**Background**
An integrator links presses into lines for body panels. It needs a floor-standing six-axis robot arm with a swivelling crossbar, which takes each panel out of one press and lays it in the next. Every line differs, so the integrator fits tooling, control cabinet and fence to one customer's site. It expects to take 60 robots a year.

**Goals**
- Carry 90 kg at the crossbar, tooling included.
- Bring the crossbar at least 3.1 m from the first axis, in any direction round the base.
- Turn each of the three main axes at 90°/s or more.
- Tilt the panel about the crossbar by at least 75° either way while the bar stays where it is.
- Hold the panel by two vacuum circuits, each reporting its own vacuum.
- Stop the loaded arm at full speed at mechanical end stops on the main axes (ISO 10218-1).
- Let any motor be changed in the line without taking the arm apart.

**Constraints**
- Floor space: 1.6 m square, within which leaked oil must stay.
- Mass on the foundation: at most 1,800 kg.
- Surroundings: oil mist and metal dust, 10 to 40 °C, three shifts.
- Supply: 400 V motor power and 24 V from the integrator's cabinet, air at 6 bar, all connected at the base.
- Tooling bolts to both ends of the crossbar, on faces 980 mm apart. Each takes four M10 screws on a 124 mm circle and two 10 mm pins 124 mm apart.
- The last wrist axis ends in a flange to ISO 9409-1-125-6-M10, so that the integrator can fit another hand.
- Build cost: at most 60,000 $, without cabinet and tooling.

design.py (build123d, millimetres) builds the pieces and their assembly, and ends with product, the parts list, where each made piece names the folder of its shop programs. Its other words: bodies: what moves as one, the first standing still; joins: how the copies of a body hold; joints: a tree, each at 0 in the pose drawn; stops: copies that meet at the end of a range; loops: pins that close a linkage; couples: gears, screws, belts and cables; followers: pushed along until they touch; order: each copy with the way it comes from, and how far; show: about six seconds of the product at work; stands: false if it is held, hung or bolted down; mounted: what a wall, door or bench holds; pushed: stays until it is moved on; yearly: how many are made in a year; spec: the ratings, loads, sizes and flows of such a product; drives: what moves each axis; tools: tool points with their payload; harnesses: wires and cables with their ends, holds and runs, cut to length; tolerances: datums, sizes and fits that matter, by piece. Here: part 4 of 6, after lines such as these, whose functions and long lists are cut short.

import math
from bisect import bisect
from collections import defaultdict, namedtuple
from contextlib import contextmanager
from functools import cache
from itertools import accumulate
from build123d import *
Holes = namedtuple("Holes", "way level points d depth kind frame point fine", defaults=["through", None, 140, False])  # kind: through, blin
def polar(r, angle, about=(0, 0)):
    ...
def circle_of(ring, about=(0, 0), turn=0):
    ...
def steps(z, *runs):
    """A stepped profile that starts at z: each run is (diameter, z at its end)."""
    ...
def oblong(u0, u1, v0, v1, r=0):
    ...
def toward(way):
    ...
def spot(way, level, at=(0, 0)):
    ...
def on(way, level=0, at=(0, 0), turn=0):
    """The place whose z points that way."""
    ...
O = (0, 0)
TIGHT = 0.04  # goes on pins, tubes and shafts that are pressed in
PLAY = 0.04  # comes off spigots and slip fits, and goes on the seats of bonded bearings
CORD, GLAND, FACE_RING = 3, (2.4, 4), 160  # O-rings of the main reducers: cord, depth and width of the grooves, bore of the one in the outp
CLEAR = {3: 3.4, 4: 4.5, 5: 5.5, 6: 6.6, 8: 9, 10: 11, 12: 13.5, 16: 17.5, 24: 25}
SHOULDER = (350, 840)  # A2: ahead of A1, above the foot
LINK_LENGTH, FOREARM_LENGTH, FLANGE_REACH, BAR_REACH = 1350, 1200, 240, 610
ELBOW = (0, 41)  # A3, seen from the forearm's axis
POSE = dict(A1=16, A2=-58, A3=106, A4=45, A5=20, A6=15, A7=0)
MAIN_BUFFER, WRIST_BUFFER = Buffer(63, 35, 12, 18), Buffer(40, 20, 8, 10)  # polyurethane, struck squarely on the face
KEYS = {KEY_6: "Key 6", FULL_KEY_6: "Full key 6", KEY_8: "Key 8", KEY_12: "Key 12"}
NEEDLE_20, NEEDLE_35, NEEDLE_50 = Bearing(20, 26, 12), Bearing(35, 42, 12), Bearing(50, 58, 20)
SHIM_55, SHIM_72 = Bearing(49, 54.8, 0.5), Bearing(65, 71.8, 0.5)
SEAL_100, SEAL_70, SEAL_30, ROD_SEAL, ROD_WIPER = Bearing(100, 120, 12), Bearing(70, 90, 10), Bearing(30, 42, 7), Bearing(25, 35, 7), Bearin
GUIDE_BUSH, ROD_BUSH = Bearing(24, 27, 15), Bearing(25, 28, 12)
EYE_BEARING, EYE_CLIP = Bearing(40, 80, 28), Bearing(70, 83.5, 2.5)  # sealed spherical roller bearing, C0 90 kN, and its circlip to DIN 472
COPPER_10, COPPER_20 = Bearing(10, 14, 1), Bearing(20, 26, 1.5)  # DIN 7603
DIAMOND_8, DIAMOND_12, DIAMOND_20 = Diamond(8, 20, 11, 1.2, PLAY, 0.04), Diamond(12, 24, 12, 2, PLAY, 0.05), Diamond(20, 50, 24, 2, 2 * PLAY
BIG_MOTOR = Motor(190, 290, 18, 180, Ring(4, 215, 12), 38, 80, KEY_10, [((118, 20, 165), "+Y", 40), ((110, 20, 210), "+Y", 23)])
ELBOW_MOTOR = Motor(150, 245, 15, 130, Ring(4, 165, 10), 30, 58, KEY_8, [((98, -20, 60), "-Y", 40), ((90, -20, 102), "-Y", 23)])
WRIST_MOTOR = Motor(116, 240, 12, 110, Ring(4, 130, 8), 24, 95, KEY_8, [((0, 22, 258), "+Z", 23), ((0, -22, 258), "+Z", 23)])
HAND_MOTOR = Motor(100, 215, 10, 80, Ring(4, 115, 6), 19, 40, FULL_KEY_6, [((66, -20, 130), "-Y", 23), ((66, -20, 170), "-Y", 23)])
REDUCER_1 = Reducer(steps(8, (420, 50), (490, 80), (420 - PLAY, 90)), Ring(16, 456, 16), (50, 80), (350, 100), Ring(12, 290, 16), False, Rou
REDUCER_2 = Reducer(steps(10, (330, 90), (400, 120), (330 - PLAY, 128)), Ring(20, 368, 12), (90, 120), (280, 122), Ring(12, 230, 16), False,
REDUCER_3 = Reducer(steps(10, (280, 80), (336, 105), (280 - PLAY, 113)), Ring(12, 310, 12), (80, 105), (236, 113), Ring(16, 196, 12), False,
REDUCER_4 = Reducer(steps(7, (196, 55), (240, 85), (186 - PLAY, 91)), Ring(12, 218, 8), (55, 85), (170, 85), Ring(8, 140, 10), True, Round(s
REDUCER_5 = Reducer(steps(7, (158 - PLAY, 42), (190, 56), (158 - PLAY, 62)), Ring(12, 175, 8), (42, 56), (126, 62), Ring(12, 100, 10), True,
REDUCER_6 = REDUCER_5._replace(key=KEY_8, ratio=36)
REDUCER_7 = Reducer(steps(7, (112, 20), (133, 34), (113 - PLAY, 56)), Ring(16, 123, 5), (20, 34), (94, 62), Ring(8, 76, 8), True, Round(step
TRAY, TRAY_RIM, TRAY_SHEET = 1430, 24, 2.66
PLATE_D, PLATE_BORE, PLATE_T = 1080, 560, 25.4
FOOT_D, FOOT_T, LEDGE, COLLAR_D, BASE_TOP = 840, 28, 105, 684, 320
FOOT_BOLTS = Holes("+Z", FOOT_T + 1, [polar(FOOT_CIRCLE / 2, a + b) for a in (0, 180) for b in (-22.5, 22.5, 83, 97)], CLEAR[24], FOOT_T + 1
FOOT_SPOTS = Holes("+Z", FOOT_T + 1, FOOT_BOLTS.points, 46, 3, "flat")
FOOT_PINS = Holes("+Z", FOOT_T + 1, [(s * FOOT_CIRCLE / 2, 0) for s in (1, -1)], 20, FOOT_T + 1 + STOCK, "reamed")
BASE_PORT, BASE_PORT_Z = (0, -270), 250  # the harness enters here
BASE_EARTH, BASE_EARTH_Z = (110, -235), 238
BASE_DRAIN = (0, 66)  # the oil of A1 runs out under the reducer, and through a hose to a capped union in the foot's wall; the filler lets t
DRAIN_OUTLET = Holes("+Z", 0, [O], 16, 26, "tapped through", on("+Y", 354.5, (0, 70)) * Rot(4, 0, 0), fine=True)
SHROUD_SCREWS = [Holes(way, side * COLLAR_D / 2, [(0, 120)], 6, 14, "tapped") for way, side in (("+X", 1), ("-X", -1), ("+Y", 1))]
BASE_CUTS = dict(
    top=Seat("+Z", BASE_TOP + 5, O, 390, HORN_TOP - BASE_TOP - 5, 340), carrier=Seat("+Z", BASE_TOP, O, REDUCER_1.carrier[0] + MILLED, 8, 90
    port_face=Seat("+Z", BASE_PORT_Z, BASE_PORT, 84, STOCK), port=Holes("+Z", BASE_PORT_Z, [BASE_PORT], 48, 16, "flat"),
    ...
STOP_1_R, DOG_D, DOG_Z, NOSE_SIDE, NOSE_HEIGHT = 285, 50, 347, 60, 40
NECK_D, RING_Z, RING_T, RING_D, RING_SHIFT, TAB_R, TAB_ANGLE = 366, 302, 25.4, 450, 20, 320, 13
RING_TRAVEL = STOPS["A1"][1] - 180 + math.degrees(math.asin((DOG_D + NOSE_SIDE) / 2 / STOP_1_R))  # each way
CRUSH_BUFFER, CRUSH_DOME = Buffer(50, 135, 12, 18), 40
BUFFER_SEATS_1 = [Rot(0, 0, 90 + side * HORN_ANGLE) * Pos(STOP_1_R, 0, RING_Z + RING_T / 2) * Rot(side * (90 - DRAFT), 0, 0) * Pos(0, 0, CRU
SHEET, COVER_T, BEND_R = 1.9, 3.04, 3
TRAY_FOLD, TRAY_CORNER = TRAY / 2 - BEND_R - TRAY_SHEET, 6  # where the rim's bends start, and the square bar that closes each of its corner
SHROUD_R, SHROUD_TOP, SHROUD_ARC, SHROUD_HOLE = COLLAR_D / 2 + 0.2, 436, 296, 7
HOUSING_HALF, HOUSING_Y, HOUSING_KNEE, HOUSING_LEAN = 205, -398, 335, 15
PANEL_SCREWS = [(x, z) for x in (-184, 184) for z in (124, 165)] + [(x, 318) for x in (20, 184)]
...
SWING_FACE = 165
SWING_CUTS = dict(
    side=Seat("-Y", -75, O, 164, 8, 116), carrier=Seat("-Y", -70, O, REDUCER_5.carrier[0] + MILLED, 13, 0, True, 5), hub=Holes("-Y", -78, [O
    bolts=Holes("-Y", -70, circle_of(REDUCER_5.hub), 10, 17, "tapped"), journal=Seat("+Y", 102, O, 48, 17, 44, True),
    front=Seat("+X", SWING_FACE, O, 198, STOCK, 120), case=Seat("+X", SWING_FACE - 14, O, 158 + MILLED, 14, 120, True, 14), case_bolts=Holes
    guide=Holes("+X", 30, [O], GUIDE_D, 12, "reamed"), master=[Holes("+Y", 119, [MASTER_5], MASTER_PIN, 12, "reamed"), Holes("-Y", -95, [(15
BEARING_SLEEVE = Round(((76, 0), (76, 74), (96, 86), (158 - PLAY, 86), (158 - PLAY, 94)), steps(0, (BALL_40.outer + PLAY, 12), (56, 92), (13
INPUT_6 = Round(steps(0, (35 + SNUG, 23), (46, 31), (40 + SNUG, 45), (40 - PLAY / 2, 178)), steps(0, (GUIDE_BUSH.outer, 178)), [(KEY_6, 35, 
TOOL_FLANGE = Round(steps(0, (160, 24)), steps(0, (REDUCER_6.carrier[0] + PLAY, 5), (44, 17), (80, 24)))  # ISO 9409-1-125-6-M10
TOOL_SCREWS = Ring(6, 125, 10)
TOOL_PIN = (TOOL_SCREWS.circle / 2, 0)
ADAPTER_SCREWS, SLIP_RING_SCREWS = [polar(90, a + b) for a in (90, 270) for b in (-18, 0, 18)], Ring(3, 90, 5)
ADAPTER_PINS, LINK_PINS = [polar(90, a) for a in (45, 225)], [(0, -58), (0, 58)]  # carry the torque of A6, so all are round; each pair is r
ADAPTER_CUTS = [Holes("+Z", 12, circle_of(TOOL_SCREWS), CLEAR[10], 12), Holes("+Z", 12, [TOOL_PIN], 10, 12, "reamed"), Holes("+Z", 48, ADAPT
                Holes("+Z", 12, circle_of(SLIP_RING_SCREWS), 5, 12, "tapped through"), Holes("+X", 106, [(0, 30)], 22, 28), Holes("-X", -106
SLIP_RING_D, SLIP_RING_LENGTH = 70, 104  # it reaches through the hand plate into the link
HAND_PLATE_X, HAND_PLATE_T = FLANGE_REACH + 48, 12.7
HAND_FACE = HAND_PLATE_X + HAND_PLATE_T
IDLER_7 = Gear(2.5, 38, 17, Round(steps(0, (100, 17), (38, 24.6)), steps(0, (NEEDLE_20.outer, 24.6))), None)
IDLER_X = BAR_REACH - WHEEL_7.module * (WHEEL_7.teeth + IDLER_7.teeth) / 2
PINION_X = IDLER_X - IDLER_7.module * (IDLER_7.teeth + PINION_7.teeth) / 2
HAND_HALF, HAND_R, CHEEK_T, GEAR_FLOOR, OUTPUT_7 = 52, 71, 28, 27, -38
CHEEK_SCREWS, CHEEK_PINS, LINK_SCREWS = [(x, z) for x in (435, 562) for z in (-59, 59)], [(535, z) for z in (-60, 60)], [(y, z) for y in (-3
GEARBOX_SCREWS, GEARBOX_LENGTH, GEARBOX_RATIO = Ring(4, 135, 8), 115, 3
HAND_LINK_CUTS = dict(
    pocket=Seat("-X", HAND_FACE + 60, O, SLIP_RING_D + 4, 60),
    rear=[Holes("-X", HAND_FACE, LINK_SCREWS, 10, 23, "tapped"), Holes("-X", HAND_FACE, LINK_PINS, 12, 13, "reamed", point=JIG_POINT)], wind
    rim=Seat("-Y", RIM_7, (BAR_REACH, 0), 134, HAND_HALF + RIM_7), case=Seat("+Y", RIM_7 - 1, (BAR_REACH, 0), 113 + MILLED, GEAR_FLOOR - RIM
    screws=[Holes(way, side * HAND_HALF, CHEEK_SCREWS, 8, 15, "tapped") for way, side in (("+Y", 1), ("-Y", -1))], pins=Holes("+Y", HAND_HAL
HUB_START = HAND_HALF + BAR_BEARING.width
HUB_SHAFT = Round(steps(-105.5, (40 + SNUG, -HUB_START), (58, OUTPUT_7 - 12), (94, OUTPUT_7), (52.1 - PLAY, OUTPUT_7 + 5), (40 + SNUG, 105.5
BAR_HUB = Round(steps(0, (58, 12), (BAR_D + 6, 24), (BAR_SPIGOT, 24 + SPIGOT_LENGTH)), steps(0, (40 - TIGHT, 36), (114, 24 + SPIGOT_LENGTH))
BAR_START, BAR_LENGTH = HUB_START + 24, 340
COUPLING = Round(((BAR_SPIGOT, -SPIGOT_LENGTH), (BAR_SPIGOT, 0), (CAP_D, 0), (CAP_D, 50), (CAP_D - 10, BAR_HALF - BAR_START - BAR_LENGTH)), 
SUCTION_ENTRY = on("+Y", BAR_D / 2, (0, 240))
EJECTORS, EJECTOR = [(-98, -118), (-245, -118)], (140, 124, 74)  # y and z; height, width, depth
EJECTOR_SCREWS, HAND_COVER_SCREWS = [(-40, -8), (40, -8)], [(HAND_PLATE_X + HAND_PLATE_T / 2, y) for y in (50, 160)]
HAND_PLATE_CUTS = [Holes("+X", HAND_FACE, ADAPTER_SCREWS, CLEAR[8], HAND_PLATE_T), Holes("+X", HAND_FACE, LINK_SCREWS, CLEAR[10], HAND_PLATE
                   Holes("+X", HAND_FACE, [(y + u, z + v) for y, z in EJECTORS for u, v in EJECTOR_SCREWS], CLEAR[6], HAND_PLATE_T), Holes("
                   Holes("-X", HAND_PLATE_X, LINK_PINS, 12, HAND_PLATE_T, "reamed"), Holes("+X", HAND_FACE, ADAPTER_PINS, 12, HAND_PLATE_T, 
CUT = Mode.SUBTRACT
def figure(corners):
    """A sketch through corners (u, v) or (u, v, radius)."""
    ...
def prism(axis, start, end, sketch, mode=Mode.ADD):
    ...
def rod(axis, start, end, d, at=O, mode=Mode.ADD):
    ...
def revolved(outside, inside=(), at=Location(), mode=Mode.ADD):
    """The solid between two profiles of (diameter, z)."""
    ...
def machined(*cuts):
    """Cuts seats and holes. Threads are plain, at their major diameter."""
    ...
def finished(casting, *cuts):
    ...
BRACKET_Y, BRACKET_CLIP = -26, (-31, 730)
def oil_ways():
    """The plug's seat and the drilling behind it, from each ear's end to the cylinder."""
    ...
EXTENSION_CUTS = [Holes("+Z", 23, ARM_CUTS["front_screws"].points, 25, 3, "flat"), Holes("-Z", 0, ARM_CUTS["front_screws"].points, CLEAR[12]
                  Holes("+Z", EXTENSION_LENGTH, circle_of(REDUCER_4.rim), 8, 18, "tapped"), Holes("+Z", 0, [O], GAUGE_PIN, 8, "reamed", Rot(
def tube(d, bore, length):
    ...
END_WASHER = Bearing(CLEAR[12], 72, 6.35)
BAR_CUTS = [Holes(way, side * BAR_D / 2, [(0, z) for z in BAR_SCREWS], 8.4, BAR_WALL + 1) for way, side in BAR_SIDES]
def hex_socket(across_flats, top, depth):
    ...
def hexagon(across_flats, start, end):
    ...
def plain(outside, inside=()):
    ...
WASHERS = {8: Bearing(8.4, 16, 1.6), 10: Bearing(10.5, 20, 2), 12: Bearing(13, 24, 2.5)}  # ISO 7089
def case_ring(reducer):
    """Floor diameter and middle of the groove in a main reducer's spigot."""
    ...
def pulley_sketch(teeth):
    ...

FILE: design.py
def make_tension_roller_eccentric():
    """The origin is on its screw."""
    with BuildPart() as part:
        revolved(steps(0, (ROLLER.bore, 9), (ROLLER.bore + 6, 15), (ROLLER.bore, ROLLER.width)), at=Pos(-ROLLER_THROW, 0))
        machined(Holes("+Z", ROLLER.width, [O], 10.5, ROLLER.width), Holes("+Z", ROLLER.width, [O], 17, 10, "flat"), Holes("+Z", ROLLER.width, [(-19, y) for y in (-9, 9)], 4, 5, "flat"))
    return part.part


def make_tension_roller_ring():
    """Its flange keeps the belt against those of the pulleys."""
    with BuildPart() as part:
        prism("Z", 3, 19, pulley_sketch(ROLLER_TEETH))
        rod("Z", 19, 21, ROLLER.outer + 6)
        revolved(steps(3, (ROLLER.bore + 0.1, 8.95), (ROLLER.bore + 6.1, 15.05), (ROLLER.bore + 0.1, 21)), mode=CUT)
    return part.part


def make_edge_bush():
    return plain(steps(-8, (GUIDE_BORE + 2 * TIGHT, 0), (GUIDE_D - 0.2, 3)), ((21.2, -8), (20.6, -5), (20.6, 0), (21.4, 2), (23, 3)))


def make_bursting_plug():
    with BuildPart() as part:
        revolved(steps(-12, (10, 0), (15, 20)))
        hexagon(17, 0, 12)
        rod("Z", 14, 20, 6, mode=CUT)
    return part.part


def make_suction_union():
    with BuildPart() as part:
        revolved(steps(-12, (BULKHEAD, 28)))
        hexagon(27, -6, 0)
        rod("Z", -12, 28, 8, mode=CUT)
    return part.part


def make_accumulator():
    d, length = ACCUMULATOR
    with BuildPart() as part:
        rod("Z", 22, length - 14, d)
        fillet(part.edges().filter_by(GeomType.CIRCLE), 0.42 * d)
        revolved(steps(-16, (20, 0), (38, length - 8), (24, length)))
        hexagon(41, 0, 14)
        rod("Z", -16, 10, 10, mode=CUT)
    return part.part


def make_pressure_gauge():
    with BuildPart() as part:
        revolved(steps(-12, (10, 10), (42, 34)))
        hexagon(14, 0, 10)
    return part.part


def make_filling_valve():
    with BuildPart() as part:
        revolved(steps(-12, (10, 0), (14, 12), (20, 32)))
        hexagon(17, 0, 9)
    return part.part


def make_oil_plug():
    with BuildPart() as part:
        revolved(steps(-12, (16, 0), (22, 4)))
        hex_socket(8, 4, 7.5)
    return part.part


def make_drain_fitting():
    with BuildPart() as part:
        revolved(steps(-12, (16, 28)))
        hexagon(22, 0, 9)
        rod("Z", -12, 28, 8, mode=CUT)
    return part.part


def make_drain_union():
    with BuildPart() as part:
        revolved(steps(-36, (16, 12)))
        hexagon(22, 0, 7)
        hexagon(19, 10, 24)  # cap
        rod("Z", -36, 18, 8, mode=CUT)
    return part.part


def circlip(b, gap):
    with BuildPart() as part:
        add(tube(b.outer, b.bore, b.width))
        prism("Z", 0, b.width, figure(oblong(0, b.outer, -gap / 2, gap / 2)), CUT)
    return part.part


def make_guide_ring():
    with BuildPart() as part:
        add(tube(PISTON_D - 2 * PLAY, PISTON.outside[2][0], 9.5))
        prism("Z", 0, 10, figure(oblong(0, 30, -1, 1)), CUT)
    return part.part


def grommet(d, bore, rim_=8):
    return plain(steps(-14, (d, 0), (d + rim_, 4)) if rim_ else steps(-14, (d, 0)), steps(-14, (bore, 4 * bool(rim_))))


def clip_centre(d):
    return -d / 2 - 14, 0, d / 2 + 3


def cable_clamp(d):
    x, _, z = clip_centre(d)
    with BuildPart() as part:
        rod("Y", -10, 10, d + 6, (x, z))
        prism("Z", 0, 3, figure(oblong(x, 9, -10, 10)))
        rod("Y", -10, 10, d, (x, z), CUT)
        rod("Z", 0, 3, 6.4, mode=CUT)
    return part.part


def make_panel_socket():
    width, length, height = SOCKET_SIZE
    with BuildPart() as part:
        prism("Z", 0, 5, figure(oblong(-width / 2, width / 2, -length / 2, length / 2, 4)))
        prism("Z", 5, height, figure(oblong(-width / 2 + 2, width / 2 - 2, -47, 47, 5)))
        prism("Z", -12, 0, figure(oblong(-17, 17, -42, 42, 3)))
        rod("Z", -SOCKET_BACK, -12, 33)
        prism("Z", height - 18, height, figure(oblong(-16, 16, -43, 43, 3)), CUT)
        for y in (-32, 32):
            rod("X", -width / 2 - 3, width / 2 + 3, 8, (y, height - 16))  # pins of the locking levers
        machined(Holes("+Z", 5, SOCKET_SCREWS, CLEAR[4], 5))
    return part.part


def make_air_inlet():
    with BuildPart() as part:
        revolved(steps(-24, (BULKHEAD, 26)))
        hexagon(24, 0, 7)
        rod("Z", -24, 26, 8, mode=CUT)
    return part.part


def make_cable_gland():
    with BuildPart() as part:
        revolved(steps(-12, (GLAND_THREAD, 23)))
        hexagon(36, 0, 5)
        hexagon(36, 10, 20)
        rod("Z", -12, 23, 18, mode=CUT)
    return part.part


def make_standoff():
    return plain(steps(0, (4.2, 8)), steps(0, (0, 1.5), (3, 8)))


MANIFOLD_PORTS = [(-24, -12, -13), (-24, 12, -13)]  # below the box's floor, toward the rear


def make_air_manifold():
    with BuildPart() as part:
        prism("Z", -26, 0, figure(oblong(-24, 24, -24, 24, 4)))
        rod("Z", 0, 42, BULKHEAD)
    return part.part


def make_tool_line_coupling():
    with BuildPart() as part:
        prism("Z", -40, 0, figure(oblong(-40, 62, -62, 62, 10)))
        rod("Z", 0, 42, BULKHEAD)
        rod("X", 62, 92, 36, (20, -20))
    return part.part


def make_slip_ring_stator():
    with BuildPart() as part:
        revolved(steps(0, (36, 18), (42, 22), (36, SLIP_RING_LENGTH + 14)))
        rod("Z", 0, 14, GUIDE_D + 0.2, mode=CUT)
        prism("Z", 10, 14, figure(oblong(GUIDE_BORE / 2, GUIDE_D / 2 + 1, -2.9, 2.9)))  # driving lug
    return part.part


def make_slip_ring_rotor():
    end = 12 + SLIP_RING_LENGTH
    return finished(plain(steps(12, (102, 16), (SLIP_RING_D, end)), steps(12, (36.1, 17.95), (42.1, 22.05), (36.1, end))), Holes("+Z", 16, circle_of(SLIP_RING_SCREWS), CLEAR[5], 4))


def make_ejector():
    height, width, depth = EJECTOR
    with BuildPart() as part:
        prism("Z", 0, height, figure(oblong(-width / 2, width / 2, -depth / 2, depth / 2, 6)))
        revolved(((76, 0), (72, 10)), ((52, 0), (56, 10)), on("-Y", -depth / 2, (0, height / 2)))  # silencer
        rod("Y", -depth / 2 - 6, 0, 30, (0, height / 2))
        rod("Z", height, height + 8, 20)  # push-in port for the suction hose
        machined(Holes("+Z", height + 8, [O], 8, 28))
        machined(Holes("-Z", 0, EJECTOR_SCREWS, 6, 16), Holes("-Y", -depth / 2, [(x, height / 2 + z) for x in (-48, 48) for z in (-56, 56)], 11, 4))
    return part.part


FOOT = Pos(0, 0, TRAY_SHEET + PLATE_T)
COLUMN = FOOT * Rot(0, 0, 90 + POSE["A1"])
LINK = COLUMN * Pos(SHOULDER[0], 0, SHOULDER[1]) * Rot(0, 90 + POSE["A2"], 0)
ARM = LINK * Pos(0, 0, LINK_LENGTH) * Rot(0, POSE["A3"] - 90, 0) * Pos(0, 0, -ELBOW[1])
FORK = ARM * Pos(FOREARM_LENGTH, 0, 0) * Rot(POSE["A4"], 0, 0)
SWING = FORK * Rot(0, POSE["A5"], 0)
HAND = SWING * Rot(POSE["A6"], 0, 0)
BAR = HAND * Pos(BAR_REACH, 0, 0) * Rot(0, POSE["A7"], 0)
STORE = ARM * Pos(0, 0, HOSE_BOX_Z) * Rot(0, HOSE_BOX_TILT, 0)
SPAN = (COLUMN.inverse() * LINK * Pos(spot("+Y", 0, LUG))).position - spot("+Y", 0, PIVOT)
BALANCER = COLUMN * Pos(spot("+Y", BALANCER_Y, PIVOT)) * Rot(0, -math.degrees(math.atan2(SPAN.Z, SPAN.X)), 0)

# Every copy gets its place, its body and its step of the order here. Screws, the piston and the rod eye go in with thread locker.
# Motor shafts slide into their reducers and sleeves on a key, so that a motor comes off with its four screws.
places, bodies, joins, order = defaultdict(list), defaultdict(list), [], []
benches = [order]


def point(frame, *at):
    return [round(v, 3) for v in (frame * Pos(*at)).position]


def heading(frame, way="+Z"):
    return [round(v, 8) for v in (frame * Pos(toward(way) if isinstance(way, str) else Vector(way))).position - frame.position]


def copy_of(piece, body, at):
    places[piece].append(at)
    bodies[body].append(f"{piece}-{len(places[piece])}")
    return bodies[body][-1]


def step(names, frame, way, travel, **how):
    benches[-1].append({"put": names, **(how or ({"from": heading(frame, way), "travel": travel} if benches[-1] else {}))})


def put(piece, body, at, way="+Z", travel=60, press=None, **how):
    """One copy, which comes from that way of its own frame."""
    name = copy_of(piece, body, at)
    step([name], at, way, travel, **how)
    if press:
        joins.append([name, press, "press"])
    return name


def fasten(piece, body, frame, way, level, points, press=None, sideways=0, sunk=0):
    """Screws and the like. Where something stands over them, they are brought in sideways from that far out."""
    ats = [frame * on(way, level, at) for at in points]
    names = [copy_of(piece, body, at) for at in ats]
    length = piece.rpartition("x")[2]
    travel = int(length) + 2 if length.isdigit() else 25 if piece == "Accumulator" else 15
    if sideways:
        for name, at in zip(names, points):
            step([name], frame, way, travel, path=[heading(frame, toward(way) * (travel + sunk)), heading(frame, spot(way, 0, at).normalized() * sideways)])
    else:
        step(names, ats[0], "+Z", travel)
    joins.extend([name, press, "press"] for name in names if press)


def pin_pair(pin, body, frame, way, level, points, press):
    """A round pin and a diamond pin, pressed into a face. The lands lie across the line between the two."""
    first, second = (frame * on(way, level, at) * Pos(0, 0, -pin.shank) for at in points)
    line = (first.inverse() * second).position
    put(f"Dowel {pin.d}x{pin.length}", body, first, travel=pin.length + 2, press=press)
    put(f"Diamond pin {pin.d}", body, second * Rot(0, 0, math.degrees(math.atan2(line.Y, line.X)) + 90), travel=pin.length + 2, press=press)


def washed(piece, body, frame, way, level, points):
    """Screws on hardened washers."""
    d = int(piece.partition(" M")[2].partition("x")[0])
    fasten(f"Washer M{d}", body, frame, way, level, points)
    fasten(piece, body, frame * Pos(toward(way) * WASHERS[d].width), way, level, points)


def buffers(spec, body, frame, seats):
    for seat in seats:
        put(f"Buffer {spec.d}", body, frame * seat, travel=spec.stud + 2)


def unit(parts, way="+Z", travel=60):
    """The parts of one bought unit: piece, body and place of each."""
    names = [copy_of(*part) for part in parts]
    step(names, parts[0][2], way, travel)
    return names


@contextmanager
def built_aside(name, frame, way, travel, **how):
    benches.append([])
    yield
    order.append({"group": name, "steps": benches.pop()})
    step(["@" + name], frame, way, travel, **how)


def bearing(name, at, way, shaft, housing, travel=40, outer="press"):
    """shaft and housing: the body and the copy that carry each ring. An outer ring with one shoulder only is bonded with retaining compound; a floating one has no join."""
    rings = unit([(f"{name} inner", shaft[0], at), (f"{name} outer", housing[0], at)], way, travel)
    joins.extend([ring, seat[1], join] for ring, seat, join in zip(rings, (shaft, housing), ("press", outer)) if join)


def eye_bearing(at, pin, eye):
    bearing("Eye bearing", at * on("+Y", -EYE_BEARING.width / 2), "-Z", pin, eye, 60)
    joins.append([put("Circlip 80", eye[0], at * on("-Y", -EYE_BEARING.width / 2), travel=30), eye[1], "snap"])


def key_in(shaft, index, body, at, **how):
    key, d, z = shaft.keys[index]
    put(KEYS[key], body, at * Pos(d / 2 - key.sunk, 0, z), "+X", 8, **how)


def motor(name, body, rotor, at, turn, spec, screw):
    unit([(f"{name} case", body, at), (f"{name} rotor", rotor, at * Rot(0, 0, turn))], "+Z", spec.reach + 20)
    fasten(screw, body, at, "+Z", spec.flange, circle_of(spec.bolts))


def reducer(name, case, carrier, drive, way, travel):
    unit([(f"{name} {part}", *each) for part, each in (("case", case), ("carrier", carrier), ("input", drive))], way, travel)


def main_reducer(name, spec, case, carrier, drive):
    reducer(name, case, carrier, drive, "+Z", 0)
    d, z = case_ring(spec)
    put(f"O-ring {int(d)}x{CORD}", case[0], case[1] * Pos(0, 0, z), travel=10)
    put(f"O-ring {FACE_RING}x{CORD}", carrier[0], carrier[1] * Pos(0, 0, GLAND[0] / 2), "-Z", 10)


def main_motor(axis, shaft):
    unit([("Main motor case", "column", MOTOR_PLACES[axis]), ("Main motor rotor", f"{axis} rotor", shaft)])
    put("O-ring 177x2", "column", MOTOR_PLACES[axis] * Pos(0, 0, -2), "-Z", 10)


def meshed(gear, angle):
    """The turn of a gear that shows a gap to a tooth which points along angle."""
    return angle + 180 + 180 / gear.teeth


# 1. Floor; column, A1 reducer and base are bolted together aside, and set on the pins
put("Tray", "base", Location())
for quarter in range(4):
    joins.append([put("Tray corner", "base", Rot(0, 0, 90 * quarter) * Pos(TRAY_FOLD, TRAY_FOLD, 0)), "Tray-1", "weld"])  # all round, so that the rim holds oil
joins.append([put("Floor plate", "base", Pos(0, 0, TRAY_SHEET)), "Tray-1", "weld"])  # a seam round the rim keeps drips from the anchor holes
pin_pair(DIAMOND_20, "base", FOOT, "+Z", 0, FOOT_PINS.points, "Floor plate-1")
with built_aside("pedestal", FOOT, "+Z", 120):
    put("Column", "column", COLUMN)
    put("Shaft seal 100", "column", COLUMN * on("+Z", GEAR_ROOM_TOP), "-Z", 100, "Column-1")
    put("Stop dog", "column", COLUMN * Pos(DOG_SEAT.at), "-Z", press="Column-1")
    with built_aside("A1 gearing", COLUMN, "-Z", 120):
        sun = COLUMN * on("+Z", BASE_TOP, O, MOTOR_1_ANGLE)
        main_reducer("A1 reducer", REDUCER_1, ("column", COLUMN * on("+Z", BASE_TOP)), ("base", FOOT * on("+Z", BASE_TOP)), ("A1 input", sun))
        put("Centre gear A1", "A1 input", sun * Pos(0, 0, REDUCER_1.input.outside[1][1]), press="A1 reducer input-1")
    fasten("Screw M16x55", "column", COLUMN, "-Z", BASE_TOP + REDUCER_1.rim_z[0], circle_of(REDUCER_1.rim))
    with built_aside("base", FOOT, "-Z", 260):
        put("Base frame", "base", FOOT)
        put("Cable tube A1", "base", FOOT * on("+Z", BASE_CUTS["tube"].level), press="Base frame-1")
        put("Tube liner A1", "base", FOOT * on("+Z", BASE_CUTS["tube"].level), travel=220, press="Cable tube A1-1")
        for seat in BUFFER_SEATS_1:
            put("Crush buffer", "base", FOOT * seat, travel=CRUSH_BUFFER.stud + 2)
        with built_aside("stop ring", FOOT, "+Z", 220):
            ring = FOOT * on("+Z", RING_Z, O, 90 - RING_TRAVEL)
            put("Stop ring", "stop ring", ring)
            joins.append([put("Stop nose", "stop ring", ring * Pos(STOP_1_R, 0, RING_T)), "Stop ring-1", "weld"])  # a fillet of 8 all round
        fasten("Drain fitting", "base", FOOT, "-Z", BASE_CUTS["drain"].level, [BASE_DRAIN])
        put("Drain union", "base", FOOT * DRAIN_OUTLET.frame, travel=50)
        BASE_GRIP = FOOT * on("+Z", BASE_PORT_Z, BASE_PORT)
        put("Grommet 48", "base", BASE_GRIP, press="Base frame-1")
        fasten("Earth bolt M8x16", "base", FOOT, "+Z", BASE_EARTH_Z, [BASE_EARTH])
        with built_aside("shroud", FOOT, "+Z", 420):
            put("Connection housing", "base", FOOT * on("+Y", HOUSING_Y))
            fasten("Clinch nut M5", "base", FOOT, "+Y", HOUSING_Y + SHEET, PANEL_SCREWS, "Connection housing-1")
            joins.append([put("Shroud", "base", FOOT, "+Y", 100), "Connection housing-1", "weld"])
        for holes in SHROUD_SCREWS:
            fasten("Button screw M6x12", "base", FOOT, holes.way, math.copysign(SHROUD_R + SHEET, holes.level), holes.points)
    fasten("Screw M16x55", "base", FOOT, "-Z", 290, circle_of(REDUCER_1.hub))
fasten("Foot bolt M24x50", "base", FOOT, "+Z", FOOT_SPOTS.level - FOOT_SPOTS.depth, FOOT_BOLTS.points, sideways=200, sunk=FOOT_SPOTS.depth)
COLUMN_GRIP, PORT_GRIP = COLUMN * on("+Y", BRACKET_Y, BRACKET_CLIP, 180), COLUMN * on("-Y", SHOULDER_FACE, COLUMN_PORT)
with built_aside("harness bracket", COLUMN, "+Z", 0, path=[heading(COLUMN, (-70, 0, 20)), heading(COLUMN, (0, 0, 500))]):
    put("Harness bracket", "column", COLUMN * on("+Z", MOTOR_1_Z))
    put("Cable clamp 34", "column", COLUMN_GRIP)
    fasten("Button screw M6x12", "column", COLUMN_GRIP, "+Z", 3, [O])
    fasten("Nut M6", "column", COLUMN_GRIP, "-Z", -COVER_T, [O])
fasten("Button screw M6x12", "column", COLUMN, "+Z", MOTOR_1_Z + COVER_T, BRACKET_SCREWS)
put("Grommet 56", "column", PORT_GRIP, press="Column-1")
fasten("Oil plug", "column", COLUMN, "+Z", COLUMN_CUTS["oil"].level, COLUMN_CUTS["oil"].points)
fasten("Set screw M8x12", "column", COLUMN, "+Y", COLUMN_CUTS["oil_2"].level, COLUMN_CUTS["oil_2"].points)  # with thread sealant: filler and drain of A2
fasten("Buffer", "column", COLUMN, "-Y", COLUMN_CUTS["buffers"].level, BUFFERS)
MOTOR_PLACES = dict(A1=COLUMN * on("+Z", MOTOR_1_Z, MOTOR_1_AT, 180), A2=COLUMN * on("+Y", MOTOR_2_Y, SHOULDER, 90), A3=ARM * on("+Y", MOTOR_3_Y, MOTOR_3_AT, 270),
                    **{axis: ARM * on("-X", ARM_REAR - MOTOR_PLATE_T, polar(MOTOR_CENTRES, angle), -angle) for axis, (angle, _) in WRIST_DRIVES.items()},
                    A7=HAND * on("+Y", HAND_HALF + CHEEK_T + GEARBOX_LENGTH, (PINION_X, 0), 270))
with built_aside("A1 motor", COLUMN, "+Z", 620):
    shaft = COLUMN * on("+Z", MOTOR_1_Z, MOTOR_1_AT, meshed(PINION_1, MOTOR_1_ANGLE))
    main_motor("A1", shaft)
    put("Pinion A1", "A1 rotor", shaft * Pos(0, 0, -125), "-Z", 100, "Main motor rotor-1")
fasten("Screw M12x35", "column", MOTOR_PLACES["A1"], "+Z", BIG_MOTOR.flange, circle_of(BIG_MOTOR.bolts))

# 2. Shoulder and link arm
output = LINK_CUTS["carrier_2"].level
with built_aside("A2 gearing", COLUMN, "-Y", 80):
    main_reducer("A2 reducer", REDUCER_2, ("column", COLUMN * on("+Y", output, SHOULDER)), ("link", LINK * on("+Y", output)), ("A2 rotor", COLUMN * on("+Y", output, SHOULDER, 90)))
fasten("Screw M12x50", "column", COLUMN, "-Y", output + REDUCER_2.rim_z[0], COLUMN_CUTS["bolts_2"].points)
with built_aside("A2 motor", COLUMN, "+Y", 420):
    main_motor("A2", MOTOR_PLACES["A2"])
fasten("Screw M12x35", "column", MOTOR_PLACES["A2"], "+Z", BIG_MOTOR.flange, circle_of(BIG_MOTOR.bolts))
put("Link arm", "link", LINK, "-Y", 160)
fasten("Screw M16x60", "link", LINK, "-Y", -235, circle_of(REDUCER_2.hub))
block = COLUMN * on("-Y", STOP_2_FACE, polar(STOP_2_R, STOP_2_ANGLE, SHOULDER), STOP_2_ANGLE)
fasten("Dowel 20x50", "column", block, "+Z", -25, BLOCK_PINS, "Column-1")
put("Stop block", "column", block, travel=200)
fasten("Screw M16x60", "column", block, "+Z", BLOCK_FOOT, BLOCK_SCREWS)
buffers(MAIN_BUFFER, "column", block, [on(holes.way, holes.level, holes.points[0]) for holes in BLOCK_CUTS["buffers"]])
put("Cable tube A3", "link", LINK * on("+Y", LINK_CUTS["tube"].level, LINK_TOP), press="Link arm-1")
put("Tube liner A3", "link", LINK * on("+Y", LINK_CUTS["tube"].level, LINK_TOP), "-Z", 280, "Cable tube A3-1")
buffers(MAIN_BUFFER, "link", LINK, BUFFER_SEATS_3)
LINK_GRIP, ELBOW_GRIP = LINK * on("-Y", LINK_CUTS["clip"].level, LINK_CLIP), LINK * on("-Y", ELBOW_FLOOR, ELBOW_CLIP)
put("Cable clamp 45", "link", LINK_GRIP)
fasten("Button screw M6x12", "link", LINK_GRIP, "+Z", 3, [O])
put("Cable clamp 45", "link", ELBOW_GRIP, path=[heading(ELBOW_GRIP, way) for way in ((0, 0, 2), (0, 120, 0), (0, 0, 100))])
put("Button screw M6x12", "link", ELBOW_GRIP * Pos(0, 0, 3), travel=90)
fasten("Earth bolt M6x12", "link", LINK, "-Y", LINK_CUTS["clip"].level, [LINK_EARTH])

with built_aside("counterbalance", BALANCER, "-X", 0, path=[heading(BALANCER, (-135, 0, 0)), heading(BALANCER, (0, -300, 0))]):
    head = BALANCER * Pos(EYE_CUTS["barrel"].level + BARREL_LENGTH - HEAD_CUTS["barrel"].level, 0, 0)
    stem = BALANCER * on("+X", SPAN.length - ROD_EYE_FACE - ROD_SHOULDER)
    put("Cylinder head", "cylinder", head)
    put("Rod seal", "cylinder", head * on("-X", HEAD_CUTS["seal"].level), "+Z", 45, "Cylinder head-1")  # folded to a kidney, it springs into its groove
    put("Rod bush", "cylinder", head * on("+X", HEAD_CUTS["bush"].level), press="Cylinder head-1")
    joins.append([put("Rod wiper", "cylinder", head * on("+X", HEAD_CUTS["wiper"].level), travel=10), "Cylinder head-1", "snap"])
    for seat, _ in oil_ways():
        put("Sealing plug", "cylinder", head * seat.frame * on("-Z", PLUG_LENGTH - seat.depth - 0.3), "-Z", 30, "Cylinder head-1")
    with built_aside("piston", stem, "-Z", 150):
        put("Piston rod", "rod", stem)
        piston = stem * Pos(0, 0, ROD.outside[3][1] - PISTON_THREAD.level)
        put("Piston", "rod", piston, "-Z", 30)
        put("Piston seal", "rod", piston * Pos(0, 0, PISTON.outside[5][1] + 0.1), "-Z", 40)
        joins.append([put("Guide ring", "rod", piston * Pos(0, 0, PISTON.outside[1][1] + 0.1), "-Z", 25), "Piston-1", "snap"])
    put("Rod eye", "rod", BALANCER * Pos(SPAN.length, 0, 0) * Rot(0, 180, 0), "-X", 40)
    eye_bearing(BALANCER * Pos(SPAN.length, 0, 0), ("link", "Lug pin-1"), ("rod", "Rod eye-1"))
    with built_aside("barrel", BALANCER, "-X", 330):
        barrel = BALANCER * on("+X", EYE_CUTS["barrel"].level)
        put("Cylinder barrel", "cylinder", barrel)
        put("O-ring 56x2.5", "cylinder", barrel * Pos(0, 0, BARREL_RING), travel=10)
    with built_aside("rear eye", BALANCER, "-X", TIE_LENGTH):
        put("Rear eye", "cylinder", BALANCER)
        eye_bearing(BALANCER, ("column", "Pivot pin-1"), ("cylinder", "Rear eye-1"))
        put("Pivot spacer", "column", BALANCER * on("+Y", EYE_BEARING.width / 2), travel=30)
        for at in TIE_RODS:
            put("Tie rod", "cylinder", BALANCER * on("+X", REAR_EYE_FACE - 18, at), travel=TIE_THREAD)
    fasten("Nut M12", "cylinder", head, "+X", HEAD_T, TIE_RODS)
    for name, port, ring in (("Accumulator", HEAD_CUTS["ports"], COPPER_20), ("Pressure gauge", HEAD_CUTS["gauge"], COPPER_10), ("Filling valve", HEAD_CUTS["filler"], COPPER_10),
                             ("Bursting plug", HEAD_CUTS["relief"], COPPER_10)):
        fasten(f"Sealing ring {ring.bore}", "cylinder", head, port.way, port.level, port.points)
        fasten(name, "cylinder", head * Pos(toward(port.way) * ring.width), port.way, port.level, port.points)
put("Pivot pin", "column", COLUMN * on("-Y", COLUMN_CUTS["pivot_face"].level + PIVOT_PIN.outside[1][1], PIVOT), travel=140, press="Column-1")
put("End washer", "column", COLUMN * on("+Y", PIVOT_FLOOR, PIVOT), travel=220)
fasten("Screw M12x30", "column", COLUMN, "+Y", PIVOT_FLOOR + END_WASHER.width, [PIVOT])
pin = LINK * on("-Y", LINK_CUTS["lug_face"].level + LUG_PIN.outside[-2][1], LUG)
put("Lug pin", "link", pin, travel=140, press="Link arm-1")
joins.append([put("Circlip 40", "link", pin * Pos(0, 0, 4.05), "-Z", 6), "Lug pin-1", "snap"])

# 4. Elbow and forearm
with built_aside("forearm", ARM, "+Y", 220):
    output = LINK_CUTS["carrier_3"].level
    put("Forearm", "arm", ARM)
    put("Shaft seal 70", "arm", ARM * on("+Y", ARM_CUTS["seal"].level - SEAL_70.width, ELBOW), "-Z", 80, "Forearm-1")
    put("Stop post", "arm", ARM * on("-Y", ELBOW_FACE, POST_AT), travel=80, press="Forearm-1")
    turn = meshed(PINION_3, -MOTOR_3_ANGLE)
    shaft = ARM * on("+Y", -88, MOTOR_3_AT, turn)
    put("Shaft seal 30", "arm", shaft * Pos(0, 0, 48), "-Z", 80, "Forearm-1")
    with built_aside("A3 pinion", shaft, "-Z", 200):  # the pinion stands on the anvil while its bearing is pressed on
        put("Pinion A3", "A3 rotor", shaft)
        bearing("Bearing 6206", shaft * Pos(0, 0, 30), "+Z", ("A3 rotor", "Pinion A3-1"), ("arm", "Forearm-1"), 130, "glue")
    key_in(PINION_3.blank, 0, "A3 rotor", shaft, path=[heading(shaft, (8, 0, 0)), heading(shaft, (0, 0, 130))])
    put("Motor sleeve", "A3 rotor", shaft * Pos(0, 0, 114), travel=130, press="Pinion A3-1")
    with built_aside("A3 gearing", ARM, "-Y", 80):
        sun = ARM * on("+Y", output, ELBOW, -MOTOR_3_ANGLE)
        main_reducer("A3 reducer", REDUCER_3, ("arm", ARM * on("+Y", output, ELBOW)), ("link", LINK * on("+Y", output, LINK_TOP)), ("A3 input", sun))
        put("Centre gear A3", "A3 input", sun * Pos(0, 0, REDUCER_3.input.outside[1][1]), press="A3 reducer input-1")
    fasten("Screw M12x45", "arm", ARM, "-Y", output + REDUCER_3.rim_z[0], ARM_CUTS["bolts_3"].points)
    for holes in (ARM_CUTS["plug"], *ARM_CUTS["oil"]):
        fasten("Oil plug", "arm", ARM, holes.way, holes.level, holes.points)
fasten("Screw M12x45", "link", LINK, "-Y", -235, LINK_CUTS["bolts_3"].points)
motor("Elbow motor", "arm", "A3 rotor", MOTOR_PLACES["A3"], turn - 270, ELBOW_MOTOR, "Screw M10x30")
pin_pair(DIAMOND_12, "arm", ARM, "+X", ARM_FRONT, NOSE_PINS, "Forearm-1")
put("Arm extension", "arm", ARM * on("+X", ARM_FRONT))
put("Gauge cap", "arm", places["Arm extension"][0] * EXTENSION_CUTS[-1].frame, travel=10, press="Arm extension-1")
washed("Screw M12x45", "arm", ARM, "+X", ARM_FRONT + 20, ARM_CUTS["front_screws"].points)

# 5. Wrist, with its three long shafts. Its reducers come sealed and filled; its open gears, like the hand's, are packed with grease
SHAFTS = {axis: FORK * on("+X", x - FOREARM_LENGTH) for axis, x in SHAFT_STARTS.items()}
OUTER, MIDDLE, INNER = ("A4 shaft", "Outer shaft-1"), ("A5 shaft", "Middle shaft-1"), ("A6 shaft", "Inner shaft-1")
with built_aside("wrist", ARM, "+X", 1100):
    put("Fork", "fork", FORK)
    put("Cable bush", "fork", FORK * FORK_EYE, press="Fork-1", path=[heading(FORK * FORK_EYE, (0, 0, -24)), heading(FORK, (-13, 0, 0)), heading(FORK, (0, 0, 120))])
    for axis, x, spec, way_in in (("A6", CROSS_6, CROSS_SHAFT_6, [(0, 11, 0), (-85, 0, 0), (0, 29, 0), (-200, 0, 0)]), ("A5", CROSS_5, CROSS_SHAFT_5, [(0, 40, 0), (-200, 0, 0)])):
        apex, runner = FORK * on("-Y", 0, (x, 0), HALF_TOOTH), (f"{axis} cross shaft", f"Cross shaft {axis}-1")
        put("Mitre gear 20", runner[0], apex, press=runner[1], path=[heading(FORK, way) for way in way_in])
        with built_aside(runner[0], apex, "+Z", 130):  # both bearings are pressed on at the bench
            put(f"Cross shaft {axis}", runner[0], apex * Pos(0, 0, 38))
            bearing("Bearing 6004", apex * Pos(0, 0, MITRE_HUB), "-Z", runner, ("fork", "Fork-1"))
            bearing("Bearing 6004", apex * Pos(0, 0, 120), "+Z", runner, ("fork", "Fork-1"), 80)
            key_in(spec, 0, runner[0], apex * Pos(0, 0, 38))
    buffers(WRIST_BUFFER, "fork", FORK, BUFFER_SEATS_5)
    put("Bearing retainer", "fork", FORK * on("-Y", FORK_CUTS["retainer"].level))
    fasten("Button screw M5x12", "fork", FORK, "-Y", FORK_CUTS["retainer"].level - COVER_T, RETAINER_SCREWS)
    fasten("Countersunk screw M4x12", "fork", FORK, "-Y", FORK_CUTS["retainer"].level - COVER_T, RETAINER_TAIL.points)
    with built_aside("inner shaft", FORK, "-X", 0, path=[heading(FORK, way) for way in ((0, 12, 0), (-100, 0, 0), (0, -12, 0), (-120, 0, 0))]):
        put("Inner shaft", INNER[0], SHAFTS["A6"])
        put("Guide bush", INNER[0], SHAFTS["A6"], "-Z", press=INNER[1])
        bearing("Bearing 6907", FORK * on("+X", SHOULDER_6 + SHIM_55.width), "+Z", INNER, ("fork", "Bearing bell-1"), 60, "glue")
        key_in(SHAFT_6, 1, INNER[0], SHAFTS["A6"])
        put("Mitre gear 35", INNER[0], FORK * on("-X", CROSS_6), "-Z", press=INNER[1])
    with built_aside("bell", FORK, "-X", 1300):  # the shaft is held back against the shim while the compound cures
        put("Bearing bell", "fork", FORK * on("+X"))
        put("Shim 55", "fork", FORK * on("+X", SHOULDER_6))
    with built_aside("middle shaft", FORK, "-X", 1220):
        put("Neck plate", "fork", FORK * on("+X"))
        put("Shim 72", "fork", FORK * on("+X", SHOULDER_5))
        bearing("Bearing 6910", FORK * on("+X", SHOULDER_5 + SHIM_72.width), "+Z", MIDDLE, ("fork", "Neck plate-1"), outer="glue")
        put("Middle shaft", MIDDLE[0], SHAFTS["A5"], "-Z", 80)
        bearing("Needle bearing 35", SHAFTS["A5"], "-Z", INNER, MIDDLE)
        bearing("Needle bearing 35", SHAFTS["A5"] * Pos(0, 0, SHAFT_5.inside[3][1]), "+Z", INNER, MIDDLE)
        key_in(SHAFT_5, 1, MIDDLE[0], SHAFTS["A5"])
        put("Mitre gear 50", MIDDLE[0], FORK * on("-X", CROSS_5), "-Z", press=MIDDLE[1])
    fasten("Screw M5x16", "fork", FORK, "-X", NECK_BACK, circle_of(NECK_SCREWS))
    with built_aside("guide tube", FORK, "-X", 1320):
        guide = FORK * on("+X", PARTITION_X[1] - GUIDE_4_LENGTH)
        joins.append([put("Guide tube A4", "fork", guide), "Fork-1", "glue"])
        for end in (on("-Z"), on("+Z", GUIDE_4_LENGTH)):
            put("Edge bush", "fork", guide * end, press="Guide tube A4-1")
    with built_aside("A4 gearing", FORK, "-X", 1200):
        put("Outer shaft", OUTER[0], SHAFTS["A4"], press="A4 reducer input-1")
        bearing("Needle bearing 50", SHAFTS["A4"], "-Z", MIDDLE, OUTER)
        key_in(SHAFT_4, 1, OUTER[0], SHAFTS["A4"])
        reducer("A4 reducer", ("arm", ARM * on("-X", FOREARM_LENGTH + FORK_REAR)), ("fork", FORK * on("-X", FORK_REAR)), (OUTER[0], FORK * on("-X", FORK_REAR)), "-Z", 100)
    fasten("Screw M10x90", "fork", FORK, "-X", FORK_REAR - REDUCER_4.carrier[1] + 11, circle_of(REDUCER_4.hub))
    apex, CENTRE = SWING * on("-Y", 0, O, HALF_TOOTH), ("centre shaft", "Centre shaft-1")
    with built_aside("swing housing", FORK, "+X", 260):
        put("Swing housing", "swing", SWING)
        put("Mitre gear 20", CENTRE[0], apex, press=CENTRE[1], path=[heading(SWING, (0, 15, 0)), heading(SWING, (240, 0, 0))])
    with built_aside("journal", SWING, "+Y", 90):  # the anvil backs the swing housing through the empty seat of the A5 reducer
        put("Journal", "swing", SWING * on("+Y", SWING_CUTS["journal"].level), press="Swing housing-1")
        bearing("Bearing 6910", FORK * on("+Y", FORK_CUTS["journal"].level), "-Z", ("swing", "Journal-1"), ("fork", "Fork-1"), 70, "glue")
    with built_aside("centre shaft", apex, "+Z", 130):
        put("Centre shaft", CENTRE[0], apex * Pos(0, 0, 38))
        bearing("Bearing 6004", apex * Pos(0, 0, MITRE_HUB), "-Z", CENTRE, ("swing", "Swing housing-1"), outer="glue")
        key_in(CENTRE_SHAFT, 0, CENTRE[0], apex * Pos(0, 0, 38))
    output = SWING_CUTS["carrier"].level
    quill = FORK * on("-Y", BELT_Y["A5"] - PULLEY_WIDTH + QUILL.outside[-1][1])
    with built_aside("A5 gearing", FORK, "-Y", 130):
        put("Quill", "quill", quill, press="A5 reducer input-1")
        bearing("Needle bearing 20", quill * Pos(0, 0, QUILL.inside[1][1]), "+Z", CENTRE, ("quill", "Quill-1"))
        key_in(QUILL, 0, "quill", quill)
        reducer("A5 reducer", ("fork", FORK * on("-Y", output)), ("swing", SWING * on("-Y", output)), ("quill", FORK * on("-Y", output)), "-Z", 80)
    fasten("Screw M8x30", "fork", FORK, "-Y", output - REDUCER_5.rim_z[1], circle_of(REDUCER_5.rim))
    fasten("Screw M10x65", "swing", SWING, "-Y", output - REDUCER_5.carrier[1] + 11, circle_of(REDUCER_5.hub))
    put("Roller spacer", "fork", FORK * on("-Y", ROLLER_Y, ROLLER_SCREWS["A6"]))
    for axis, screw, ends in (("A5", "Screw M10x30", [("A5 cross shaft", "Cross shaft A5-1", CROSS_SHAFT_5), ("quill", "Quill-1", QUILL)]),
                              ("A6", "Screw M10x50", [("A6 cross shaft", "Cross shaft A6-1", CROSS_SHAFT_6), (*CENTRE, CENTRE_SHAFT)])):
        for body, name, spec in ends:
            shaft, (_, d, z) = places[name[:-2]][0], spec.keys[1]
            key_in(spec, 1, body, shaft)
            put(f"Pulley {d}", body, shaft * Pos(0, 0, z - PULLEY_WIDTH / 2), press=name)
        put(f"Belt {axis}", "fork", FORK * on("-Y", BELT_Y[axis]))
        roller = FORK * on("-Y", ROLLER_Y + BELT_Y[axis] - BELT_Y["A5"], ROLLER_SCREWS[axis])
        unit([("Tension roller eccentric", "fork", roller), ("Tension roller ring", f"{axis} roller", roller * Pos(-ROLLER_THROW, 0))])
        fasten(screw, "fork", roller, "+Z", ROLLER.width - 10, [O])
    put("Belt cover", "fork", FORK * on("-Y", COVER_FACE))
    fasten("Screw M5x16", "fork", FORK, "-Y", COVER_FACE - 7, COVER_SCREWS)
    with built_aside("short guide tube", SWING, "+X", 170):
        joins.append([put("Guide tube A6", "swing", SWING * on("+X", 18)), "Swing housing-1", "glue"])
        put("Edge bush", "swing", SWING * on("-X", 18), press="Guide tube A6-1")
    output, LAST = SWING_FACE + REDUCER_6.rim_z[1], ("A6 input", "Input shaft A6-1")
    with built_aside("A6 input", SWING, "+X", 240):
        shaft, sleeve = SWING * on("+X", MITRE_HUB - INPUT_6.outside[1][1]), SWING * on("+X", SWING_CUTS["case"].level - BEARING_SLEEVE.outside[2][1])
        put("Bearing sleeve", "swing", sleeve)
        bearing("Bearing 6908", sleeve, "-Z", LAST, ("swing", "Bearing sleeve-1"), outer="glue")
        put("Input shaft A6", LAST[0], shaft, "-Z", 160)
        put("Guide bush", LAST[0], shaft * Pos(0, 0, INPUT_6.inside[1][1] - GUIDE_BUSH.width), press=LAST[1])
        key_in(INPUT_6, 0, LAST[0], shaft)
        key_in(INPUT_6, 1, LAST[0], shaft)
        put("Mitre gear 35", LAST[0], SWING * on("+X"), "-Z", press=LAST[1])
    with built_aside("A6 gearing", SWING, "+X", 120):  # slides onto the input shaft's key
        reducer("A6 reducer", ("swing", SWING * on("-X", output)), ("hand", HAND * on("-X", output)), (LAST[0], SWING * on("-X", output)), "+Z", 0)
        put("Tool flange", "hand", HAND * on("+X", FLANGE_REACH - TOOL_FLANGE.outside[-1][1]))
        fasten("Screw M10x65", "hand", HAND, "-X", output - REDUCER_6.carrier[1] + 11, circle_of(REDUCER_6.hub))
    fasten("Screw M8x25", "swing", SWING, "+X", output - REDUCER_6.rim_z[0], circle_of(REDUCER_6.rim))
fasten("Screw M8x45", "arm", ARM, "+X", FOREARM_LENGTH + FORK_REAR - REDUCER_4.rim_z[0], circle_of(REDUCER_4.rim), sideways=100)  # A4 is turned to bring the fork's flat side over each

# 6. Wrist motors and their belts. The belts are hung on the shafts' pulleys before the plate goes on, and are changed with it drawn off:
# its needle bearing slides off the inner shaft, and its holes pass the plugs once their split grommets are out.
# Each motor goes in toward the axis, into the loop that shows in its hole; it is pulled outward with a spring balance and screwed tight
put("Shaft guard", "arm", ARM * on("+X", ARM_CUTS["bearing"].level + 1), "-Z", 400, "Forearm-1")
bearing("Bearing 6913", ARM * on("-X", ARM_CUTS["bearing"].level - FLOAT), "+Z", OUTER, ("arm", "Forearm-1"), 120, None)
for (axis, (angle, x)), (body, name), spec in zip(WRIST_DRIVES.items(), (OUTER, MIDDLE, INNER), (SHAFT_4, SHAFT_5, SHAFT_6)):
    key_in(spec, 0, body, SHAFTS[axis])
    put(f"Pulley {spec.keys[0][1]}", body, FORK * on("-X", x + PULLEY_WIDTH - FOREARM_LENGTH), travel=110, press=name)
    put("Motor belt", "arm", ARM * on("+X", x, O, angle), "-Z", 110)
pin_pair(DIAMOND_8, "arm", ARM, "-X", ARM_REAR, REAR_PINS, "Forearm-1")
with built_aside("motor plate", ARM, "-X", 60):
    put("Motor plate", "arm", ARM * Pos(ARM_REAR, 0, 0))
    bearing("Needle bearing 35", ARM * on("+X", ARM_REAR - NEEDLE_35.width), "+Z", INNER, ("arm", "Motor plate-1"))

PLATE_BACK = ARM_REAR - MOTOR_PLATE_T
fasten("Screw M8x25", "arm", ARM, "-X", PLATE_BACK + 9, REAR_SCREWS)
put("Cable holder", "arm", ARM * on("-X", PLATE_BACK))
fasten("Screw M5x16", "arm", ARM, "-X", PLATE_BACK - 8, circle_of(HOLDER_SCREWS))
ARM_GRIP = ARM * on("-X", PLATE_BACK, PLATE_PORT)
put("Grommet 44", "arm", ARM_GRIP, press="Motor plate-1")
TUBE_GRIP = ARM * on("-X", PLATE_BACK - HOLDER.outside[-1][1])
put("Grommet 36", "arm", TUBE_GRIP, press="Cable holder-1")
for axis, (angle, x) in WRIST_DRIVES.items():
    at = MOTOR_PLACES[axis]
    with built_aside(f"{axis} motor", at, "+Z", 120):
        _, rotor = unit([("Wrist motor case", "arm", at), ("Wrist motor rotor", f"{axis} rotor", at)])
        put("Pulley 24", f"{axis} rotor", at * on("-Z", PLATE_BACK - x), travel=100, press=rotor)
    washed("Screw M8x30", "arm", at, "+Z", WRIST_MOTOR.flange, circle_of(WRIST_MOTOR.bolts))

# 7. Hand
adapter = HAND * on("+X", FLANGE_REACH)
fasten("Dowel 10x20", "hand", adapter, "+Z", -10, [TOOL_PIN], "Tool flange-1")
put("Hand adapter", "hand", adapter)
fasten("Screw M10x30", "hand", adapter, "+Z", 12, circle_of(TOOL_SCREWS))
unit([("Slip ring stator", "swing", SWING * on("+X", FLANGE_REACH)), ("Slip ring rotor", "hand", adapter)])
fasten("Button screw M5x12", "hand", adapter, "+Z", 16, circle_of(SLIP_RING_SCREWS))
HAND_GRIPS = [adapter * on(holes.way, math.copysign(100, holes.level), holes.points[0]) for holes in ADAPTER_CUTS[-2:]]
for at in HAND_GRIPS:
    put("Cable bush", "hand", at, press="Hand adapter-1")
fasten("Dowel 12x24", "hand", HAND, "+X", HAND_PLATE_X - 12, ADAPTER_PINS, "Hand adapter-1")
with built_aside("hand link", HAND, "+X", 100):
    put("Hand link", "hand", HAND)
    fasten("Dowel 12x24", "hand", HAND, "-X", HAND_FACE + 12, LINK_PINS, "Hand link-1")
    put("Hand plate", "hand", HAND, "-X")
    washed("Screw M10x35", "hand", HAND, "-X", HAND_PLATE_X, LINK_SCREWS)
washed("Screw M8x30", "hand", HAND, "+X", HAND_FACE, ADAPTER_SCREWS)
swivel = HAND * on("+Y", OUTPUT_7, (BAR_REACH, 0))
with built_aside("A7 gearing", HAND, "-Y", 200):
    put("Hub shaft", "bar", BAR * on("+Y"))
    reducer("A7 reducer", ("hand", swivel), ("bar", BAR * on("+Y", OUTPUT_7)), ("A7 input", swivel), "+Z", 150)
    fasten("Screw M8x65", "bar", BAR, "+Y", OUTPUT_7 + REDUCER_7.carrier[1] - 9, circle_of(REDUCER_7.hub))
fasten("Screw M5x25", "hand", swivel, "-Z", REDUCER_7.rim_z[0], circle_of(REDUCER_7.rim))
# No anvil reaches behind the reducer's input, so its wheel slides on over the key and is bonded with retaining compound
joins.append([put("Wheel A7", "A7 input", swivel * Pos(0, 0, REDUCER_7.input.outside[1][1]), travel=90), "A7 reducer input-1", "glue"])
put("Idler pin", "hand", HAND * on("+Y", GEAR_FLOOR - HAND_LINK_CUTS["pin"].depth, (IDLER_X, 0)), travel=80, press="Hand link-1")
with built_aside("idler", HAND, "+Y", 70):
    idler = HAND * on("+Y", GEAR_FLOOR + 0.2, (IDLER_X, 0), meshed(IDLER_7, 0))
    put("Idler A7", "A7 idler", idler)
    for z, way in ((0.2, "-Z"), (12.4, "+Z")):
        bearing("Needle bearing 20", idler * Pos(0, 0, z), way, ("hand", "Idler pin-1"), ("A7 idler", "Idler A7-1"))
pin_pair(DIAMOND_8, "hand", HAND, "+Y", HAND_HALF, CHEEK_PINS, "Hand link-1")
with built_aside("drive cheek", HAND, "+Y", 100):
    put("Drive cheek", "hand", HAND * on("+Y", HAND_HALF))
    bearing("Bearing 6208", BAR * on("+Y", HAND_HALF), "-Z", ("bar", "Hub shaft-1"), ("hand", "Drive cheek-1"))
put("Plain cheek", "hand", HAND * on("-Y", -HAND_HALF), travel=100)
for k, (way, side, turn) in enumerate((("-Y", -1, 180), ("+Y", 1, 0)), 1):
    fasten("Screw M8x30", "hand", HAND, way, side * (HAND_HALF + CHEEK_T - 10), CHEEK_SCREWS)
    key_in(HUB_SHAFT, k - 1, "bar", BAR * on("+Y"), path=[heading(BAR, (5.2, 0, 0)), heading(BAR, (0, side * 50, 0))])
    hub, bar = BAR * on(way, side * HUB_START), BAR * on(way, side * BAR_START, O, turn)
    put("Bar hub", "bar", hub, travel=80, press="Hub shaft-1")
    put("End washer", "bar", hub * Pos(0, 0, BAR_HUB.inside[1][1]))
    fasten("Screw M12x30", "bar", hub, "+Z", BAR_HUB.inside[1][1] + END_WASHER.width, [O])
    put("Crossbar tube", "bar", bar, travel=80)
    put("Cable bush", "bar", bar * SUCTION_ENTRY * Pos(0, 0, 4), press=f"Crossbar tube-{k}")
    with built_aside(f"coupling {k}", bar, "+Z", 80):
        end = bar * Pos(0, 0, BAR_LENGTH)
        put("Tooling coupling", "bar", end)
        put("Suction union", "bar", end * Pos(0, 0, COUPLING.inside[1][1]), "-Z", 110)
        put("Lock nut M20", "bar", end * Pos(0, 0, COUPLING.inside[3][1]))
    for holes in BAR_CUTS:
        fasten("Button screw M8x16", "bar", bar, holes.way, holes.level, holes.points)
gearbox = HAND * on("+Y", HAND_HALF + CHEEK_T, (PINION_X, 0))
with built_aside("swivel gearbox", HAND, "+Y", 90):
    unit([("Swivel gearbox case", "hand", gearbox), ("Swivel gearbox output", "A7 pinion", gearbox), ("Swivel gearbox input", "A7 rotor", gearbox)])
    put("Pinion A7", "A7 pinion", HAND * on("+Y", GEAR_FLOOR + 1, (PINION_X, 0)), "-Z", press="Swivel gearbox output-1")
fasten("Screw M8x25", "hand", gearbox, "+Z", 12, circle_of(GEARBOX_SCREWS), sideways=50)
motor("Hand motor", "hand", "A7 rotor", MOTOR_PLACES["A7"], -270, HAND_MOTOR, "Screw M6x25")
for at in EJECTORS:
    put("Ejector", "hand", HAND * on("+X", HAND_FACE, at), "-Y", 100)
fasten("Screw M6x25", "hand", HAND, "-X", HAND_PLATE_X, HAND_PLATE_CUTS[2].points)
put("Hand cover", "hand", HAND * Pos(0, 0, HAND_PLATE_CUTS[3].level - COVER_T), "-Z", 100)
fasten("Button screw M5x12", "hand", HAND, "-Z", HAND_PLATE_CUTS[3].level - COVER_T, HAND_COVER_SCREWS)

# 8. Hose box, connector panel, converter box and hood
with built_aside("box carrier", ARM, "+Y", 120):
    put("Box carrier", "arm", STORE * on("-Y", CARRIER_Y + CARRIER_T))
    joins.append([put("Hose steady", "arm", ARM * on("+X", 288), "-X"), "Box carrier-1", "weld"])
fasten("Screw M10x20", "arm", ARM, "+Y", CARRIER_Y + CARRIER_T, CARRIER_SCREWS)
with built_aside("hose box", STORE, "+Z", 80):
    put("Hose box floor", "arm", STORE)
    joins.append([put("Hose box wall", "arm", STORE * on("+Y", HOSE_BOX_SEAM[1], (HOSE_BOX_SEAM[0], HOSE_BOX_DEPTH), 90), "-X"), "Hose box floor-1", "weld"])
    put("Blanking plug", "arm", STORE * on("-Z", 0, BOX_PLUG), press="Hose box floor-1")
    put("Hose drum", "arm", STORE * on("+Z", SHEET, DRUM_AT), travel=130)
    fasten("Button screw M6x16", "arm", STORE, "-Z", 0, circle_of(DRUM_SCREWS, DRUM_AT, 90))
    put("Hose guide", "arm", STORE * on("+Z", -CARRIER_T), "+X")
    fasten("Button screw M8x16", "arm", STORE, "+Z", SHEET, GUARD_SCREWS)
    fasten("Nut M8", "arm", STORE, "-Z", -CARRIER_T, GUARD_SCREWS)
    put("Air manifold", "arm", STORE * on("+Z", 0, MANIFOLD_AT), "-Z")
    put("Tool line coupling", "arm", STORE * on("+Z", 0, OUTLET_AT), "-Z")
    for at in (MANIFOLD_AT, OUTLET_AT):
        put("Lock nut M20", "arm", STORE * on("+Z", SHEET, at))
